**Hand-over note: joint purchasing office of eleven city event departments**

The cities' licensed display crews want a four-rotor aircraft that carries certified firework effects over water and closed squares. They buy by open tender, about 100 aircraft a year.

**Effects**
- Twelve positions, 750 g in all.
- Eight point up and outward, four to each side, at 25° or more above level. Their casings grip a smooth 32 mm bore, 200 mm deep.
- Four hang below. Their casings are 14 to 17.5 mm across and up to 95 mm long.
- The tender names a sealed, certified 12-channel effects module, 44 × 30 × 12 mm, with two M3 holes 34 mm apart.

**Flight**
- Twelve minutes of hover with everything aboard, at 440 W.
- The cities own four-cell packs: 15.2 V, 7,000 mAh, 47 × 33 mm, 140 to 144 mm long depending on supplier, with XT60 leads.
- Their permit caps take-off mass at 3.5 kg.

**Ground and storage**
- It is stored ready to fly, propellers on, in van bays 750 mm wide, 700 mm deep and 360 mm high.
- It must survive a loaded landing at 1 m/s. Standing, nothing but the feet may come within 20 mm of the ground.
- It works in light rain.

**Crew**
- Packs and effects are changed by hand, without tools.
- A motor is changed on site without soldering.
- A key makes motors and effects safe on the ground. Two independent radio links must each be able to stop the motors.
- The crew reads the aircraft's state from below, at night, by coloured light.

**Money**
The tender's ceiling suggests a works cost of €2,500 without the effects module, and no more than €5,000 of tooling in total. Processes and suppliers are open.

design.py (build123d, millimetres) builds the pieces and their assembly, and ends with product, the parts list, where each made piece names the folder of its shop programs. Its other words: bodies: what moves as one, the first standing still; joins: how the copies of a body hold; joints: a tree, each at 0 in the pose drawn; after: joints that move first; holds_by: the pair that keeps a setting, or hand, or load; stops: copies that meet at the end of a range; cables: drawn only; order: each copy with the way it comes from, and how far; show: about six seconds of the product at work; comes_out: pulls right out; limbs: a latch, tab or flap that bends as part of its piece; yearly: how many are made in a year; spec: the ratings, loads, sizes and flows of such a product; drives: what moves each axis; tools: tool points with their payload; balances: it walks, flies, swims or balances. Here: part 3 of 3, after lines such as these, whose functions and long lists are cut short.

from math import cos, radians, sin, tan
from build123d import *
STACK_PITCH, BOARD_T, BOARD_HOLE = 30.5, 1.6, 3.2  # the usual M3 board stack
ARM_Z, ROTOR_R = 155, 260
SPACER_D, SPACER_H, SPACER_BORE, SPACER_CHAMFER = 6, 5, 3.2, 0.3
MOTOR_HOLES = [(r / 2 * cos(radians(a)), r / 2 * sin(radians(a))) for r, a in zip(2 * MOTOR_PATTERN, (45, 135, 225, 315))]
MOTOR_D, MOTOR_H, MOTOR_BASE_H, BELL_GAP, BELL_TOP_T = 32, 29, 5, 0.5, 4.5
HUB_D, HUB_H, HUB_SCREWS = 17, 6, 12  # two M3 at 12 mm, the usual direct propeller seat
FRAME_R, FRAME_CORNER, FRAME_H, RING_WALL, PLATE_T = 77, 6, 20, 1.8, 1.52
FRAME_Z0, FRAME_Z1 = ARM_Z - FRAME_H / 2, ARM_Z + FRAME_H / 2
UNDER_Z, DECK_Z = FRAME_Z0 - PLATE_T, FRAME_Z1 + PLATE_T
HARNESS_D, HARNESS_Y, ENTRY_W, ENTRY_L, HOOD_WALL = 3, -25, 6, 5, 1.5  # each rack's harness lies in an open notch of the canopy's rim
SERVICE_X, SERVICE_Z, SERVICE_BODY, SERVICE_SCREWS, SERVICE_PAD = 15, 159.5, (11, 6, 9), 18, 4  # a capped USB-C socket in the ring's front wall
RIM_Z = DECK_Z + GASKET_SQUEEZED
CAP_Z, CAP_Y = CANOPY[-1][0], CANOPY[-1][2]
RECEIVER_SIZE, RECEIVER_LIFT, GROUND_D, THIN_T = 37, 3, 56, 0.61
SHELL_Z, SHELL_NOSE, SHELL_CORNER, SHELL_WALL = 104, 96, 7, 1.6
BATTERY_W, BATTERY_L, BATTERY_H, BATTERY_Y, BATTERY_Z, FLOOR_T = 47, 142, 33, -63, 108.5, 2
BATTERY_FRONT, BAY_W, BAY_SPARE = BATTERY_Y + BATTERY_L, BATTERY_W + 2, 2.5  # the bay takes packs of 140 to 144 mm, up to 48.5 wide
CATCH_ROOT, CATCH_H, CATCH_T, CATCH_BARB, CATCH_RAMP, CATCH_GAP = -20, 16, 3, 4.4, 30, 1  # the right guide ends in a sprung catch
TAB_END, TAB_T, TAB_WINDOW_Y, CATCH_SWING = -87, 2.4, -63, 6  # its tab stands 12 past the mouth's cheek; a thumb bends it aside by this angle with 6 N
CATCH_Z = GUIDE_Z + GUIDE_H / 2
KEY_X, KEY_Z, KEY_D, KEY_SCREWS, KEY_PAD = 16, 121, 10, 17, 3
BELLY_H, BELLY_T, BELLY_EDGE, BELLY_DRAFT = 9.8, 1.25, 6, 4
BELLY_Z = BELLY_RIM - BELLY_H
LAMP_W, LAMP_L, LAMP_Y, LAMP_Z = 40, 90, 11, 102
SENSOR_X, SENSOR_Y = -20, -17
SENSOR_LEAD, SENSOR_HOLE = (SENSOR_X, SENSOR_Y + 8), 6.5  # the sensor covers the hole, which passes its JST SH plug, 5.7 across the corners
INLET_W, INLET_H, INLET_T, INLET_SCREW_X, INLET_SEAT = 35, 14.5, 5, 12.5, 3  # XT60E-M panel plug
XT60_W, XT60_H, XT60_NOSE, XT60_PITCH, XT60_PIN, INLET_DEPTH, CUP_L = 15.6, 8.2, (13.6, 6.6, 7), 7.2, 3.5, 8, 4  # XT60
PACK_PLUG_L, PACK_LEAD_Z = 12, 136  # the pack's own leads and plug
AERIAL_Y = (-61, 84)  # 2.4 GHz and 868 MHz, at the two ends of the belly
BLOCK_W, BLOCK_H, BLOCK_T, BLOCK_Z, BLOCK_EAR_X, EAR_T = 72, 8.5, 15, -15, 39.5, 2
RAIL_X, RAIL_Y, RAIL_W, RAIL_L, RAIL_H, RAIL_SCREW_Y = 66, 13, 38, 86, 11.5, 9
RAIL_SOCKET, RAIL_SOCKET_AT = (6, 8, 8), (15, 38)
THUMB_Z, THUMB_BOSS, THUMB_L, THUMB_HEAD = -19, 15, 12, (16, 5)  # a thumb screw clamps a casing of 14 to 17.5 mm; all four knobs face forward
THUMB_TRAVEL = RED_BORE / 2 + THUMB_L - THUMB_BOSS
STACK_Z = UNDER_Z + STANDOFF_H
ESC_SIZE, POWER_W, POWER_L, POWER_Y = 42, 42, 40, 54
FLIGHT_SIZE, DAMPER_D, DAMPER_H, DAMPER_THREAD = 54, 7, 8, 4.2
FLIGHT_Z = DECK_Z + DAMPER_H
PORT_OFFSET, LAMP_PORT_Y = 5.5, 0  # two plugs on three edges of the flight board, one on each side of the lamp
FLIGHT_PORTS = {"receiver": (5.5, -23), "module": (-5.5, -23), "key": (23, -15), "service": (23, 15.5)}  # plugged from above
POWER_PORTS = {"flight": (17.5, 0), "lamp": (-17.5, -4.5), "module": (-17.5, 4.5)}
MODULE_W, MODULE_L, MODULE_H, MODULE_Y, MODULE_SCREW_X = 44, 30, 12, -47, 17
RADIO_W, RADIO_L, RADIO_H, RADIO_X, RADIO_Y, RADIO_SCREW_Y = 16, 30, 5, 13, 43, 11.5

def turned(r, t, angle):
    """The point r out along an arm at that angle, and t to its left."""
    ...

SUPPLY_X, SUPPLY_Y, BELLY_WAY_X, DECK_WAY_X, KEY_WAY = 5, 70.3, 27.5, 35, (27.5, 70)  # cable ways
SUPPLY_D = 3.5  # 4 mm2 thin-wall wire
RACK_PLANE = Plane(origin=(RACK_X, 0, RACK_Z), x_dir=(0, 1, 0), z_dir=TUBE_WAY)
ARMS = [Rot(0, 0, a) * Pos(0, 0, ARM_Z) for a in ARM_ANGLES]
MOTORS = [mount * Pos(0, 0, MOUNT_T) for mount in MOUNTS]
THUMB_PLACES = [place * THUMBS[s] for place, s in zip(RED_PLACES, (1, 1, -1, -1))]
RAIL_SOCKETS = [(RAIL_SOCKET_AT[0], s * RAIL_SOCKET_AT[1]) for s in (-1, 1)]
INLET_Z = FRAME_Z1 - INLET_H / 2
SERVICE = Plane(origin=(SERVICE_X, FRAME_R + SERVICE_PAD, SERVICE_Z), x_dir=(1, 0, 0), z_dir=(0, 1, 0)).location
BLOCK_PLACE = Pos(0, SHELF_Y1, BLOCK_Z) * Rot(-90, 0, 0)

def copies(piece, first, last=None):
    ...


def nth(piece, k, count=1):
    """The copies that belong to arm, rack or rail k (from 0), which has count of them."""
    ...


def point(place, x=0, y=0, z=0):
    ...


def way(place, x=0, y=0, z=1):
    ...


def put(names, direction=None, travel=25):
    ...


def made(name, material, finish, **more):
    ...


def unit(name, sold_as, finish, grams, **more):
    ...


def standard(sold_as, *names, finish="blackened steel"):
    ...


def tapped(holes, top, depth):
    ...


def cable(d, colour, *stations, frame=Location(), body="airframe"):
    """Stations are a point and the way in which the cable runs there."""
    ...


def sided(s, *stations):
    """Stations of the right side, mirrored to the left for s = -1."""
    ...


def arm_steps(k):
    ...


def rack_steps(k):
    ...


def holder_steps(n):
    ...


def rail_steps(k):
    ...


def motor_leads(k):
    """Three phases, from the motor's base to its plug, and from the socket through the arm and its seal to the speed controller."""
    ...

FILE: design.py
def supply_leads(s):
    """One pole: the pack's lead, a twisted run from the inlet to the power board, and the link from there to the speed controller."""
    colour, x, twist_r, pitch = "red" if s > 0 else "black", s * XT60_PITCH / 2, SUPPLY_D / 2 + 0.05, 48
    plug_end, loop_r = -FRAME_R - INLET_T - PACK_PLUG_L, (INLET_Z - PACK_LEAD_Z) / 2
    twist = []
    for quarter in range(1, 9):
        c, n = s * twist_r * cos(radians(90 * quarter)), s * twist_r * sin(radians(90 * quarter))
        twist.append(((c, pitch * (quarter / 4 - 1) - 4, TWIST_Z + n), (-n, pitch / radians(360), c)))
    return [cable(SUPPLY_D, colour, ((x, BATTERY_Y, PACK_LEAD_Z), ASTERN), ((x, plug_end, PACK_LEAD_Z), ASTERN),
                  ((x, plug_end - loop_r, PACK_LEAD_Z + loop_r), ABOVE), ((x, plug_end, INLET_Z), AHEAD), body="battery"),
            cable(SUPPLY_D, colour, ((x, INLET_DEPTH + CUP_L - FRAME_R, INLET_Z), AHEAD), *twist,
                  ((s * 3.5, SUPPLY_Y - 11, TWIST_Z + 1.5), (s * 0.15, 1, 0)), ((s * SUPPLY_X, SUPPLY_Y, STACK_Z + 0.5), BELOW)),
            cable(SUPPLY_D, colour, ((s * SUPPLY_X, POWER_Y - POWER_L / 2 + 4, BOARD_TOP + SUPPLY_D / 2), ASTERN),
                  ((s * SUPPLY_X, ESC_SIZE / 2 - 5, BOARD_TOP + SUPPLY_D / 2), ASTERN))]


def key_lead(offset, *onward):
    """One pole of the key switch, up to the deck."""
    x, y = KEY_WAY
    return cable(1.4, "yellow", ((KEY_X + KEY_D / 2 - 0.2, SHELL_NOSE - 8 + offset, KEY_Z), RIGHT), ((x + 0.7 + offset, 82, 125), (0, -1, 0.9)),
                 ((x + offset, y, 140), ABOVE), ((x + offset, y, 148), ABOVE),
                 ((23.5, 61, 159 + offset), (-0.4, -1, 0.1)), ((19.6, 45, 160 + offset), ASTERN), ((24, 27, 160.5 + offset), (0.55, -1, 0)),
                 ((34.5 + offset, 8, 159.5), (0.3, -1, 0.1)), ((DECK_WAY_X + 2, 1.2 * offset, 166), ABOVE), *onward)

def aerial_lead(s):
    """From the radio on side s down past the pack to its aerial in the belly."""
    y = AERIAL_Y[s > 0]
    ahead = (0, s, 0)
    return cable(1.1, "grey", *sided(s, ((RADIO_X + 3, RADIO_Y - 3, DECK_Z + RADIO_H), ABOVE), ((23, 36, 176), (1, -0.8, 0)), ((33, 14, 173.5), (0.1, -1, -0.1)),
                                     ((DECK_WAY_X - 2.4, 0.8, 167), BELOW), ((DECK_WAY_X - 2.4, 0.8, 163), BELOW), ((BELLY_WAY_X - 1.4, 0, 147), BELOW),
                                     ((BELLY_WAY_X - 1.4, 0, 141), BELOW), ((BELLY_WAY_X + 0.5, 3.5 * s, BATTERY_Z - 1), BELOW), ((BELLY_WAY_X + 0.3, 14 * s, 99.5), ahead),
                                     ((BELLY_WAY_X + 0.3, y - 11 * s, 99.5), ahead), ((17, y, BELLY_Z + BELLY_T + 1.5), (-1, 0, -0.1))))


def flight_port(name):
    return (*FLIGHT_PORTS[name], FLIGHT_Z + BOARD_T + 4.2)


def receiver_core(colour, offset):
    """One of the six cores. They lie in one wide turn, so that the canopy lifts 90 mm before they are unplugged."""
    x, y, z = flight_port("receiver")
    turn = [((22 * cos(radians(a)), CAP_Y + 8 + 22 * sin(radians(a)), 189 + a / 90 + offset), turned(0, 1, a) + (0.03,)) for a in (45, 90, 135, 180)]
    return cable(0.8, colour, ((x - offset, y, z), ABOVE), ((14, -19, 189 + offset), (1, 0.7, 0.1)), *turn, ((-11, CAP_Y - 3, 192.5 + offset), (1, 0, 0.1)),
                 ((-offset, CAP_Y, CAP_Z - 2), ABOVE), ((-offset, CAP_Y, CAP_Z + RECEIVER_LIFT - 2.5), ABOVE))


def power_port(name):
    x, y = POWER_PORTS[name]
    return (x, POWER_Y + y, BOARD_TOP + 4.2)


def rack_leads(s):
    """The harness from the effects module to its plug on the block of side s, and the thin leads on to that side's rail."""
    block, entry_z, top = RACK_PLANE.location * BLOCK_PLACE, RIM_Z + ENTRY_W / 2, UNDER_Z - 1 + RAIL_SOCKET[2]
    rear, front = [(RAIL_X + x, RAIL_Y + y, top) for x, y in RAIL_SOCKETS]
    return [cable(HARNESS_D, "black", *sided(s, ((MODULE_W / 2, -38, MODULE_PORT_Z), RIGHT), ((43, -31, 172), (1, 0.45, 0)), ((62, HARNESS_Y, entry_z), RIGHT),
                                             ((FRAME_R + 1, HARNESS_Y, entry_z), RIGHT), ((87.5, -35, 171.5), (0, -1, 0.15)), ((85, -51, 185), (-0.1, 0, 1)),
                                             (point(block, -BLOCK_W / 2, 2, BLOCK_H - 2), AHEAD))),
            cable(1.6, "orange", *sided(s, (point(block, -BLOCK_W / 2, -4, BLOCK_H - 2), ASTERN), ((90, -49, 190), BELOW), ((91.5, -41, 168), (-0.1, 0.6, -1)),
                                        ((83, rear[1] - 3, 158), (-0.4, 0.6, -1)), (rear, BELOW))),
            cable(1.6, "orange", *sided(s, (point(block, BLOCK_W / 2, 0, BLOCK_H - 2), AHEAD), ((84, front[1] - 1, 186), (-0.1, 0.15, -1)), (front, BELOW)))]


ABOVE, BELOW, AHEAD, ASTERN, RIGHT, LEFT = (0, 0, 1), (0, 0, -1), (0, 1, 0), (0, -1, 0), (1, 0, 0), (-1, 0, 0)
ALLOY, BLACK = "aluminium 6061-T6", "#1e1f22 anodised"
GREY, DARK, YELLOW, WHITE, RED = "#939498 plastic", "#4c4d52 plastic", "#e3c21e plastic", "#ecebe8 plastic", "#8c3025 plastic"
MOTOR = "brushless outrunner motor 2613, 12N14P, 900 rpm/V, 15.2 V, 14 A continuous and 22 A for a minute, with its two 684ZZ bearings"
BATTERY = "high-voltage lithium polymer battery pack 4S 15.2 V 7000 mAh 25C, with protection board, thermistor and XT60 lead"
PROPELLERS = ["Propeller CCW-1", "Propeller CW-1", "Propeller CCW-2", "Propeller CW-2"]
MOTOR_FIXED = [nth("Motor base", k) + nth("Motor stator", k) + nth("Motor bearing outer", k, 2) for k in range(4)]
MOTOR_TURNING = [nth("Motor rotor", k) + nth("Motor bearing inner", k, 2) + nth("Motor circlip", k) for k in range(4)]
ROTOR_NAMES = ["front right rotor", "rear right rotor", "rear left rotor", "front left rotor"]
BOARD_TOP, PORT_Z, FLIGHT_EDGE = STACK_Z + BOARD_T, FLIGHT_Z + BOARD_T + 1.4, FLIGHT_SIZE / 2
MODULE_FRONT, MODULE_PORT_Z, LAMP_PORT_Z, TWIST_Z = MODULE_Y + MODULE_L / 2, DECK_Z + 6, LAMP_Z - BOARD_T - 1.4, 159.5
RED_NAMES = copies("Red holder", 1, 2) + copies("Front holder", 1, 2)

product = {
    "name": "Show quadcopter",
    "yearly": 100,
    "pieces": {
        # Racks, covers, rails and holders are printed in a flame-retardant grade of PA12
        # Tubes and holders are empty sleeves for effects with casings of their own
        # The three boards get a conformal varnish against dew, with sockets and barometer masked
        **made("Lower plate", ALLOY, BLACK), **made("Upper plate", ALLOY, BLACK), **made("Root clamp", ALLOY, BLACK),
        **made("Frame ring", "PA12", "#66676c plastic"), **made("Arm tube", ALLOY, BLACK), **made("Leg tube", ALLOY, BLACK),
        **made("Leg junction", "PA12", "#707176 plastic"), **made("Ball foot", "rubber EPDM", "#5e5f63 rubber"),
        **made("Motor mount", "PA12", DARK), **made("Mount plate", ALLOY, BLACK), **made("Motor spacer", ALLOY, "aluminium"),
        **made("Propeller cap", ALLOY, BLACK), **made("Battery shell", "PA12", DARK), **made("Belly cover", "PC", "#ddd3c8 plastic"),
        **made("Battery pad", "foam", "black foam"), **made("Battery buffer", "foam", "black foam"), **made("Canopy gasket", "foam", "black foam"),
        **made("Canopy", "PA12", GREY), **made("Top cap", "PA12", GREY), **made("Ground plane", ALLOY, "aluminium"), **made("Spacer", ALLOY, "aluminium"),
        **made("Rack carrier", "PA12", "#2b2c2f plastic"), **made("Back cover", "PA12", "#707176 plastic"), **made("Heat shield", ALLOY, BLACK),
        **made("Rack", "PA12", YELLOW), **made("White tube", "PC V0", WHITE), **made("Tube foot", "PA12", WHITE),
        **made("Drop rail", "PA12", YELLOW), **made("Red holder", "PA12", RED), **made("Front holder", "PA12", RED),
        **made("Power board", "FR4", "blue plastic"), **made("Flight board", "FR4", "green plastic"), **made("Lamp board", "FR4", "white plastic"),

        **unit("Motor base", MOTOR, "#55565b paint", 12, material="aluminium", threads=tapped(MOTOR_HOLES, MOTOR_BASE_H, MOTOR_BASE_H)),
        **unit("Motor stator", MOTOR, "copper", 37),
        **unit("Motor rotor", MOTOR, "#55565b paint", 30, material="steel",
               threads=tapped([(-HUB_SCREWS / 2, 0), (HUB_SCREWS / 2, 0)], MOTOR_H, BELL_TOP_T)),
        **unit("Motor bearing outer", MOTOR, "steel", 0.7), **unit("Motor bearing inner", MOTOR, "steel", 0.3),
        **unit("Motor circlip", MOTOR, "blackened steel", 0.1),
        **unit("Propeller CCW", "propeller 10 x 4.5, glass-filled nylon, anticlockwise", "#1d1e21 plastic", 11),
        **unit("Propeller CW", "propeller 10 x 4.5, glass-filled nylon, clockwise", "#1d1e21 plastic", 11),
        **unit("Battery", BATTERY, "#2f6ea5 plastic", 486), **unit("Battery plug", BATTERY, YELLOW, 4),
        **unit("Power inlet", "XT60E-M keyed panel connector, 60 A, 100 A peak", YELLOW, 5),
        **unit("Speed controller", "four-channel brushless speed controller, 4 x 40 A, 15.2 V, coated, with heat spreader and capacitors", "#22304a plastic", 24),
        **unit("Thermal pad", "silicone thermal gap pad 36 x 24 x 1, 3 W/mK, self-adhesive", "grey rubber", 2.4, material="silicone"),
        **unit("Effects module", "sealed certified 12-channel show effects module, 15.2 V, with height and fault interlocks", "#8a8d92 plastic", 30),
        **unit("Safety key switch", "ground safety key switch, two poles, 10 mm, flanged, 30 V 3 A", "black plastic", 7),
        **unit("Service socket", "sealed USB-C panel socket, 5 V, with rubber cap and a four-core lead to a JST SH plug", "black plastic", 3),
        **unit("Connector block", "spring terminal block, 8 ways, with plug-in harness", "#2b93a3 plastic", 10),
        **unit("Rail socket", "wire-to-wire socket, 2 ways", YELLOW, 0.6),
        **unit("Main radio", "telemetry radio module 2.4 GHz, 3.3 V, insulated underside", "tin", 4), **unit("Backup radio", "telemetry radio module 868 MHz, 3.3 V, insulated underside", "tin", 4),
        **unit("Radio aerial", "self-adhesive strip aerial, 868 MHz and 2.4 GHz", "black plastic", 0.6),
        **unit("Satellite receiver", "multi-constellation RTK satellite receiver module with two magnetometers, 3.3 V", "green plastic", 8),
        **unit("Patch antenna", "self-adhesive stacked ceramic patch antenna L1/L5, 25 mm", "#d8cdb4 plastic", 16),
        **unit("Height sensor", "self-adhesive potted time-of-flight height sensor module, 3.3 V", "#1f3a24 plastic", 1.5),
        # The 16 g flight board floats at 56 Hz upright and 32 Hz sideways, under half the rotors' 117 Hz in hover.
        **unit("Damper", "silicone gel vibration damper 7 x 8, 0.5 N/mm, M3 male and female", "blue rubber", 0.8,
               threads=[{"male": True, "d": 3, "pitch": 0.5, "from": [0, 0, 0], "to": [0, 0, -DAMPER_THREAD]}, *tapped([(0, 0)], DAMPER_H, DAMPER_THREAD)]),
        **unit("Small grommet", "slit rubber grommet for a 7 mm hole", "black rubber", 0.2, material="rubber"),
        **unit("Arm seal", "rubber three-hole cable seal for a 14 mm bore", "black rubber", 1, material="rubber"),
        **unit("Cable entry", "slit rubber cable entry 6 x 6 for a 3 mm cable", "black rubber", 0.15, material="rubber"),
        **unit("Motor socket", "MR30 keyed three-pole connector, male, 15 A, 30 A peak", YELLOW, 0.9),
        **unit("Motor plug", "MR30 keyed three-pole connector, female, 15 A, 30 A peak", YELLOW, 0.9),
        **unit("Thumb screw", "thumb screw M3 x 12, stainless, flat tip, with a 16 mm fluted nylon knob and a locking patch", "black plastic", 1.7,
               threads=[{"male": True, "d": 3, "pitch": 0.5, "from": [0, 0, 0], "to": [0, 0, -THUMB_L]}]),
        **unit("Large grommet", "rubber grommet for an 11 mm hole", "black rubber", 0.4, material="rubber"),

        # The machine screws are A2 stainless with a nylon locking patch, the dark ones black-oxided
        **standard("ISO7380 M3x6", "Shell screw", "Belly screw", "Board screw", "Arm screw"), **standard("ISO7380 M3x5", "Flight screw", "Radio screw"),
        **standard("ISO7380 M3x8", "Lock screw"), **standard("ISO7380 M2.5x8", "Inlet screw", finish="stainless steel"),
        **standard("ISO7380 M3x10", "Carrier screw"), **standard("ISO7380 M3x12", "Propeller screw", "Receiver screw"),
        **standard("ISO7380 M3x16", "Motor screw", "Module screw"), **standard("ISO7380 M3x25", "Clamp screw"),
        **standard("ISO7380 M3x30", "Rail screw"), **standard("ISO7380 M2.5x10", "Lug screw", finish="stainless steel"),
        **standard("TAPPING 2.9x9.5", "Tube screw", finish="stainless steel"), **standard("ISO7045 M4x25", "Rack screw"),
        **standard("ISO4762 M2.5x22", "Collar screw", finish="stainless steel"), **standard("ISO10511 M2.5", "Collar nut", finish="stainless steel"),
        **standard("ISO7089 M2.5", "Collar washer", finish="stainless steel"),
        **standard("TAPPING 2.2x6.5", "Lamp screw", "Key screw", "Cap screw", "Block screw", "Service screw", finish="stainless steel"),
        **standard("TAPPING 2.2x9.5", "Junction screw", "Leg screw", "Tongue screw", "Cover screw", finish="stainless steel"),
        **standard("INSERT M3x5", "Shell insert", "Belly insert", "Receiver insert", "Ring insert", "Rail insert", "Lock insert", "Holder insert", finish="brass"),
        **standard("INSERT M2.5x4", "Lug insert", "Inlet insert", finish="brass"), **standard("INSERT M4x6", "Carrier insert", finish="brass"),
        **standard("CLINCH M3", "Clamp nut", "Deck nut", "Arm nut", finish="zinc steel"), **standard("STANDOFF M3x6", "Standoff", finish="zinc steel"),
        **standard("ISO2338 3x8", "Leg pin", finish="stainless steel"),
    },
    "bodies": {
        "airframe": ["Lower plate-1"],
        **{ROTOR_NAMES[k]: MOTOR_TURNING[k] + [PROPELLERS[k]] + nth("Propeller cap", k) + nth("Propeller screw", k, 2) for k in range(4)},
        "battery": ["Battery-1", "Battery plug-1"], **{f"holder clamp {n + 1}": nth("Thumb screw", n) for n in range(4)},
    },
    # The knurled inserts are melted in with a hot tip, not pressed
    # Each leg junction is bonded with epoxy over 1,700 mm2: at 3 MPa that holds 40 N m, against 11 N m in a drifting landing at 1 m/s.
    # Each leg is bonded outside and inside: at 3 MPa that holds 22 N m, against 16 N m at its socket, which then sees 22 MPa of the nylon's 48.
    # Each mount is bonded likewise and holds 9 N m, against 0.6 N m of thrust. Its screw, at 0.1 N m over the nut's drag, presses the nylon with 13 MPa at most.
    # A motor's socket is bonded into its mount; the plug comes away with the motor.
    "joins": [
        *[[c, "Lower plate-1", "press"] for c in copies("Clamp nut", 1, 18) + copies("Standoff", 1, 8)],
        *[[c, "Upper plate-1", "press"] for c in copies("Deck nut", 1, 10) + copies("Arm nut", 1, 4)],
        *[[c, "Lower plate-1", "snap"] for c in copies("Small grommet", 1, 3)], *[[c, "Upper plate-1", "snap"] for c in copies("Large grommet", 1, 2)],
        *[[c, "Battery shell-1", "press"] for c in copies("Shell insert", 1, 4) + copies("Belly insert", 1, 4)],
        *[[c, "Frame ring-1", "press"] for c in copies("Lug insert", 1, 8) + copies("Ring insert", 1, 8) + copies("Inlet insert", 1, 2)],
        *[[c, "Canopy-1", "press"] for c in copies("Receiver insert", 1, 4)], *[[c, "Canopy-1", "glue"] for c in copies("Cable entry", 1, 2)],
        *[[c, f"Rack carrier-{k + 1}", "press"] for k in range(2) for c in nth("Carrier insert", k, 2)],
        *[[c, f"Drop rail-{k + 1}", "press"] for k in range(2) for c in nth("Rail insert", k, 2) + nth("Lock insert", k, 2)],
        *[[f"{a}-{n}", f"{b}-{n}", how] for n in range(1, 5) for a, b, how in (
            ("Arm seal", "Arm tube", "press"), ("Leg junction", "Arm tube", "glue"), ("Leg pin", "Leg junction", "glue"), ("Leg tube", "Leg junction", "glue"),
            ("Ball foot", "Leg tube", "glue"), ("Motor mount", "Arm tube", "glue"), ("Motor socket", "Motor mount", "glue"),
            ("Motor plug", "Motor socket", "press"))],
        *[[c, f"Motor mount-{k + 1}", "glue"] for k in range(4) for c in nth("Motor spacer", k, 4)],
        *[[f"Holder insert-{n + 1}", RED_NAMES[n], "press"] for n in range(4)],
        *[[f"White tube-{n}", f"Tube foot-{n}", "glue"] for n in range(1, 9)],
        *[[c, f"Drop rail-{k + 1}", "glue"] for k in range(2) for c in nth("Rail socket", k, 2)], *[[c, "Belly cover-1", "glue"] for c in copies("Radio aerial", 1, 2)],
        ["Patch antenna-1", "Ground plane-1", "glue"], ["Height sensor-1", "Belly cover-1", "glue"], ["Battery pad-1", "Lower plate-1", "glue"],
        ["Thermal pad-1", "Lower plate-1", "glue"], ["Battery buffer-1", "Battery shell-1", "glue"],
    ],
    "joints": [
        *[{"name": ROTOR_NAMES[k], "type": "hinge", "on": "airframe", "moves": ROTOR_NAMES[k], "at": point(MOTORS[k], z=MOTOR_H / 2),
           "axis": [0, 0, (-1) ** k]} for k in range(4)],
        {"name": "battery", "type": "slide", "on": "airframe", "moves": "battery", "at": [0, 0, BATTERY_Z + BATTERY_H / 2], "axis": ASTERN,
         "range": [0, BATTERY_L + 15], "after": {"catch": CATCH_SWING}, "comes_out": True, "holds_by": ["Battery shell-1", "Battery-1"]},
        *[{"name": f"holder clamp {n + 1}", "type": "screw", "on": "airframe", "moves": f"holder clamp {n + 1}", "at": point(THUMB_PLACES[n]),
           "axis": ASTERN, "pitch": 0.5, "range": [0, 360 * THUMB_TRAVEL / 0.5]} for n in range(4)],
    ],
    "limbs": [{"name": "catch", "of": "Battery shell-1", "at": [BAY_W / 2 + CATCH_T / 2, CATCH_ROOT - 2, CATCH_Z], "axis": ABOVE, "range": [0, CATCH_SWING],
               "box": [[BAY_W / 2 - CATCH_BARB - 0.5, TAB_END - 0.5, CATCH_Z - CATCH_H / 2 - 0.5],
                       [BAY_W / 2 + CATCH_T + 0.5, CATCH_ROOT - 2, CATCH_Z + CATCH_H / 2 + 0.5]]}],
    "stops": [{"joint": "battery", "at": 0, "between": ["Battery-1", "Battery buffer-1"]},
              *[{"joint": f"holder clamp {n + 1}", "at": 360 * THUMB_TRAVEL / 0.5, "between": [f"Thumb screw-{n + 1}", RED_NAMES[n]]} for n in range(4)]],
    # Direct drive: 900 rpm/V gives 0.0106 N m/A above 0.6 A of idle current. At the peak torque each propeller turns 9,500 rpm and
    # lifts 14 N, together 1.8 times the weight with 750 g aboard; hovering then takes 0.12 N m at 7,000 rpm.
    "drives": [{"joint": ROTOR_NAMES[k], "by": [f"Motor stator-{k + 1}", f"Motor rotor-{k + 1}"], "rated": 0.14, "peak": 0.22, "speed": 57000,
                "brake": False} for k in range(4)],
    "tools": [{"on": "Lower plate-1", "at": [0, 0, ARM_Z], "payload_kg": 0.75}],
    "balances": True,
    # Rails
    #   15.2 V, 88 A peak, 29 A hovering: pack > XT60 inlet > twisted 4 mm2 pair > power board (shunt) > two leads > speed controller.
    #   15.2 V, behind a self-resetting 1 A fuse: power board > lamp board (0.35 A) and > effects module. A short here leaves the flight supply alive.
    #   5 V, 0.5 A: the power board's converter, behind a fuse of its own > flight board.
    #   3.3 V, five times: the flight board's own chips, the receiver, each radio and the height sensor each have a regulator on that board,
    #     which folds back to 50 mA in a short and so leaves the rest alive.
    # Each motor: one channel of the speed controller, by three leads in its arm and a plug on its mount; sensorless, no brake, no fan.
    #   The controller's 8 W pass through the gap pad into the lower plate, and from there into the four arms in the rotors' wash: 30 K of rise.
    # Flight board: power (5 V, current, voltage), speed controller (four signals), receiver, two radios, lamp, height sensor, key switch,
    #   the status link of the effects module and the service socket, each by a keyed plug. Both magnetometers are in the receiver under the cap,
    #   away from the heavy leads; they, the height sensor and the barometer each have a different bus. The lamp's controller runs on 3.3 V, as its line does.
    #   The supply leads end in five ways at the flight board and in three at the lamp, the last one empty, so that they fit no signal socket.
    #   With a USB lead in the service socket, the processor starts its loader when the pack is plugged in, and receiver and radios stay off.
    #   A loop in the height sensor's lead lets the belly cover come 70 mm away; the aerials' leads unplug at their strips.
    # Stop: the four drive signals pass a gate that is open only while the key in the nose is on and a supervisor chip holds it open. That chip
    #   listens to both radios and to the flight processor's heartbeat, and shuts the gate on the termination command or when the beat stops.
    #   The key's other pole keeps the effects module safe. Pulling the XT60 plug cuts everything. Firmware is no part of this design.
    #   The effects module's harnesses end at the empty blocks and sockets.
    "cables": [
        *[lead for k in range(4) for lead in motor_leads(k)],
        *supply_leads(1), *supply_leads(-1),
        cable(1.6, "black", (power_port("flight"), ABOVE), ((18, 47.5, 163.5), (0, -0.9, 0.2)), ((21, 27, 160.5), (0.4, -1, -0.15)), ((30, 10, 157.5), (0.55, -1, 0)),
              ((DECK_WAY_X, 2.4, FRAME_Z1), (0.1, -0.1, 0.9)), ((DECK_WAY_X, 2.4, 169), ABOVE), ((FLIGHT_EDGE, PORT_OFFSET, PORT_Z), LEFT)),
        cable(1.6, "black", ((-ESC_SIZE / 2 + 4, 0, BOARD_TOP + 1), (-1, 0, 0.6)), ((-28, -3, 156), (-1, -0.1, 0.45)),
              ((-DECK_WAY_X, -2.4, FRAME_Z1), ABOVE), ((-DECK_WAY_X, -2.4, 169), ABOVE), ((-FLIGHT_EDGE, -PORT_OFFSET, PORT_Z), RIGHT)),
        cable(1.6, "red", (power_port("module"), ABOVE), ((-18.5, 51.5, 163.5), (-0.1, -1, 0.1)), ((-22.5, 28, 161), (-0.2, -1, -0.1)), ((-35, 7.5, 157.5), (-0.35, -1, 0.2)),
              ((-DECK_WAY_X - 2.4, 0, 166), ABOVE), ((-33.5, -11.5, 174.5), (0.35, -1, -0.1)),
              ((-21, -25, 171.5), (0.7, -1, 0)), ((-17, MODULE_FRONT, 171.5), (0.3, -1, 0))),
        cable(1.6, "red", (power_port("lamp"), ABOVE), ((-17, 43.5, 163), (-0.1, -0.9, 0.2)), ((-19.5, 27, 159), (-0.35, -1, -0.1)), ((-25, 9.5, 156), (-0.3, -1, -0.4)),
              ((-BELLY_WAY_X, 1, 146), BELOW), ((-BELLY_WAY_X, 1, 141), BELOW), ((-BELLY_WAY_X - 1, 1, BATTERY_Z + 1), BELOW), ((-LAMP_W / 2, LAMP_PORT_Y, LAMP_PORT_Z), RIGHT)),
        cable(1.6, "black", ((FLIGHT_EDGE, -PORT_OFFSET, PORT_Z), RIGHT), ((DECK_WAY_X, -2.4, 169.5), (0.1, 0, -1)), ((DECK_WAY_X, -2.4, 163.5), BELOW),
              ((BELLY_WAY_X, 0, 146), BELOW), ((BELLY_WAY_X, 0, 141), BELOW), ((BELLY_WAY_X + 1, 0, BATTERY_Z + 1), BELOW), ((LAMP_W / 2, LAMP_PORT_Y, LAMP_PORT_Z), LEFT)),
        cable(1.6, "black", ((-FLIGHT_EDGE, PORT_OFFSET, PORT_Z), LEFT), ((-DECK_WAY_X, 2.4, 169.5), (-0.1, 0, -1)), ((-DECK_WAY_X, 2.4, 163.5), BELOW),
              ((-BELLY_WAY_X, -1, 146), BELOW), ((-BELLY_WAY_X, -1, 141), BELOW), ((-BELLY_WAY_X, -7, BATTERY_Z), BELOW), ((-28, -14, 102.5), ASTERN),
              ((-29, -38.5, 102), ASTERN), ((-23.6, -44, 100.3), (1, 0, -0.3)), ((-18.2, -38.5, 98.7), AHEAD), ((SENSOR_X, -28, 98.7), AHEAD),
              ((SENSOR_X, SENSOR_LEAD[1] - 5, 98.9), AHEAD), ((*SENSOR_LEAD, BELLY_Z), BELOW)),
        cable(1.8, "grey", (point(SERVICE, z=-SERVICE_BODY[2]), ASTERN), ((12, 56, 160), ASTERN), ((12.5, 24, 158.5), (0.3, -1, -0.1)), ((22.5, -0.5, 155.5), (1, -0.8, 0.2)),
              ((DECK_WAY_X - 0.2, 0, FRAME_Z1), ABOVE), ((DECK_WAY_X - 0.2, 0, 172), ABOVE), ((30, 8.5, 188), (-0.7, 0.7, 0.1)), (flight_port("service"), BELOW)),
        key_lead(0.8, ((39, -7, 173.5), (0, -1, 0)), ((27, -25, 171.5), (-0.9, -1, 0)), ((17, MODULE_FRONT, 171.5), (-0.6, -1, 0))),
        key_lead(-0.8, ((35, -7, 179), (-0.4, -0.6, 1)), ((28, -12.5, 186.5), (-1, -0.5, 0)), (flight_port("key"), BELOW)),
        cable(1.6, "black", (flight_port("module"), ABOVE), ((-5.5, -29.5, 186), ASTERN), ((-5.5, MODULE_FRONT - 4, DECK_Z + MODULE_H), BELOW)),
        *[receiver_core(colour, 0.9 * (k - 2.5)) for k, colour in enumerate(("red", "white", "green", "blue", "yellow", "black"))],
        cable(1.1, "black", ((0, CAP_Y, CAP_Z + RECEIVER_LIFT + BOARD_T + 2.4), ABOVE), ((0, CAP_Y, CAP_Z + RECEIVER_LIFT + BOARD_T + SPACER_H + THIN_T), ABOVE)),
        *[cable(1.4, "black", ((s * PORT_OFFSET, FLIGHT_EDGE, PORT_Z), AHEAD), ((s * 9.5, 38, DECK_Z + RADIO_H), (s * 0.2, 0.35, -1))) for s in (-1, 1)],
        aerial_lead(1), aerial_lead(-1),
        *[lead for s in (1, -1) for lead in rack_leads(s)],
    ],
    # Each collar screw passes through collar, arm and spigot, so its hole opens into the groove between them.
    # Junction, dowel, leg, mount and spacers cure in one jig, which squares the spacers' tops; a mandrel in the arm stops the dowel at the bore.
    # The phase leads are then threaded inward, bare end first, and soldered with the heavy leads before the upper plate goes on.
    # The motors are set upright before the clamp screws are tightened.
    "order": [
        {"group": "shell", "steps": [
            put("Battery shell-1"), put(copies("Shell insert", 1, 4), ABOVE), put(copies("Belly insert", 1, 4), BELOW), put("Battery buffer-1", ASTERN),
            put("Safety key switch-1", AHEAD), put(copies("Key screw", 1, 2), AHEAD),
            put("Lamp board-1", BELOW), put(copies("Lamp screw", 1, 4), BELOW),
            {"group": "belly", "steps": [put("Belly cover-1"), put(copies("Radio aerial", 1, 2), ABOVE), put("Height sensor-1", BELOW)]},
            put("@belly", BELOW), put(copies("Belly screw", 1, 4), BELOW)]},
        put("Lower plate-1"), put(copies("Clamp nut", 1, 18), BELOW), put(copies("Standoff", 1, 8), BELOW), put(copies("Small grommet", 1, 3), ABOVE),
        put("Battery pad-1", BELOW), put("@shell", BELOW, 30), put(copies("Shell screw", 1, 4), ABOVE),
        put("Thermal pad-1", ABOVE), put(["Speed controller-1", "Power board-1"], ABOVE), put(copies("Board screw", 1, 8), ABOVE),
        {"group": "ring", "steps": [put("Frame ring-1"), put(copies("Lug insert", 1, 8), ABOVE),
                                    put(copies("Ring insert", 1, 4), RIGHT), put(copies("Ring insert", 5, 8), LEFT), put(copies("Inlet insert", 1, 2), ASTERN)]},
        put("@ring", ABOVE), put("Power inlet-1", ASTERN), put(copies("Inlet screw", 1, 2), ASTERN),
        put("Service socket-1", AHEAD), put(copies("Service screw", 1, 2), AHEAD), put(copies("Root clamp", 1, 8), ABOVE),
        *[step for k in range(4) for step in (arm_steps(k), put(f"@arm {k + 1}", way(ARMS[k], 1, 0, 0), 60))],
        put(copies("Root clamp", 9, 16), ABOVE),
        {"group": "deck", "steps": [put("Upper plate-1"), put(copies("Deck nut", 1, 10), BELOW), put(copies("Arm nut", 1, 4), ABOVE),
                                    put(copies("Large grommet", 1, 2), ABOVE)]},
        put("@deck", ABOVE), put(copies("Arm screw", 1, 4), ABOVE), put(copies("Clamp screw", 1, 18), ABOVE, 30),
        *[step for k in range(2) for step in rail_steps(k)],
        put(copies("Damper", 1, 4), ABOVE), put("Flight board-1", ABOVE), put(copies("Flight screw", 1, 4), ABOVE),
        put(["Effects module-1", "Main radio-1", "Backup radio-1"], ABOVE), put(copies("Module screw", 1, 2) + copies("Radio screw", 1, 4), ABOVE),
        {"group": "canopy", "steps": [
            put("Canopy-1"), put(copies("Cable entry", 1, 2), BELOW),
            put(copies("Receiver insert", 1, 4), ABOVE), put("Satellite receiver-1", ABOVE), put(copies("Spacer", 1, 4), ABOVE),
            put("Ground plane-1", ABOVE), put(copies("Receiver screw", 1, 4), ABOVE), put("Patch antenna-1", ABOVE), put("Top cap-1", ABOVE, 30),
            put(copies("Cap screw", 1, 4), BELOW, 45)]},
        put("Canopy gasket-1", ABOVE), put("@canopy", ABOVE, 40), put(copies("Lug screw", 1, 8), ABOVE),
        *[step for k in range(2) for step in rack_steps(k)], *[step for n in range(4) for step in holder_steps(n)],
        put(PROPELLERS, ABOVE), put(copies("Propeller cap", 1, 4), ABOVE), put(copies("Propeller screw", 1, 8), ABOVE),
        put(["Battery-1", "Battery plug-1"], ASTERN, BATTERY_L + 20),
    ],
    "show": [
        {"move": {"catch": CATCH_SWING}, "seconds": 0.3}, {"move": {"battery": 90}, "seconds": 0.7}, {"move": {"battery": 0}, "seconds": 0.7},
        {"move": {"catch": 0}, "seconds": 0.3}, {"light": True, "seconds": 0.4},
        {"move": dict.fromkeys(ROTOR_NAMES, 360), "seconds": 1}, {"move": dict.fromkeys(ROTOR_NAMES, 3240), "seconds": 3, "steady": True},
    ],
    # Power and time are for hovering at 3.15 kg, with all 750 g in the tubes and holders: 12 minutes take 88 of the pack's 106 Wh.
    "spec": {"grams": 2120, "volts": 15.2, "watts": 440, "run_hours": 0.2,
             # Full thrust on an arm, a full rack at 3 g, and a foot in a loaded landing at 1 m/s; the other arms, feet and rack are alike.
             "loads": [{"on": "Motor base-1", "newtons": 14.3, "way": ABOVE}, {"on": "Rack-1", "newtons": 15, "way": BELOW},
                       {"on": "Ball foot-1", "newtons": 125, "way": ABOVE}]},
}
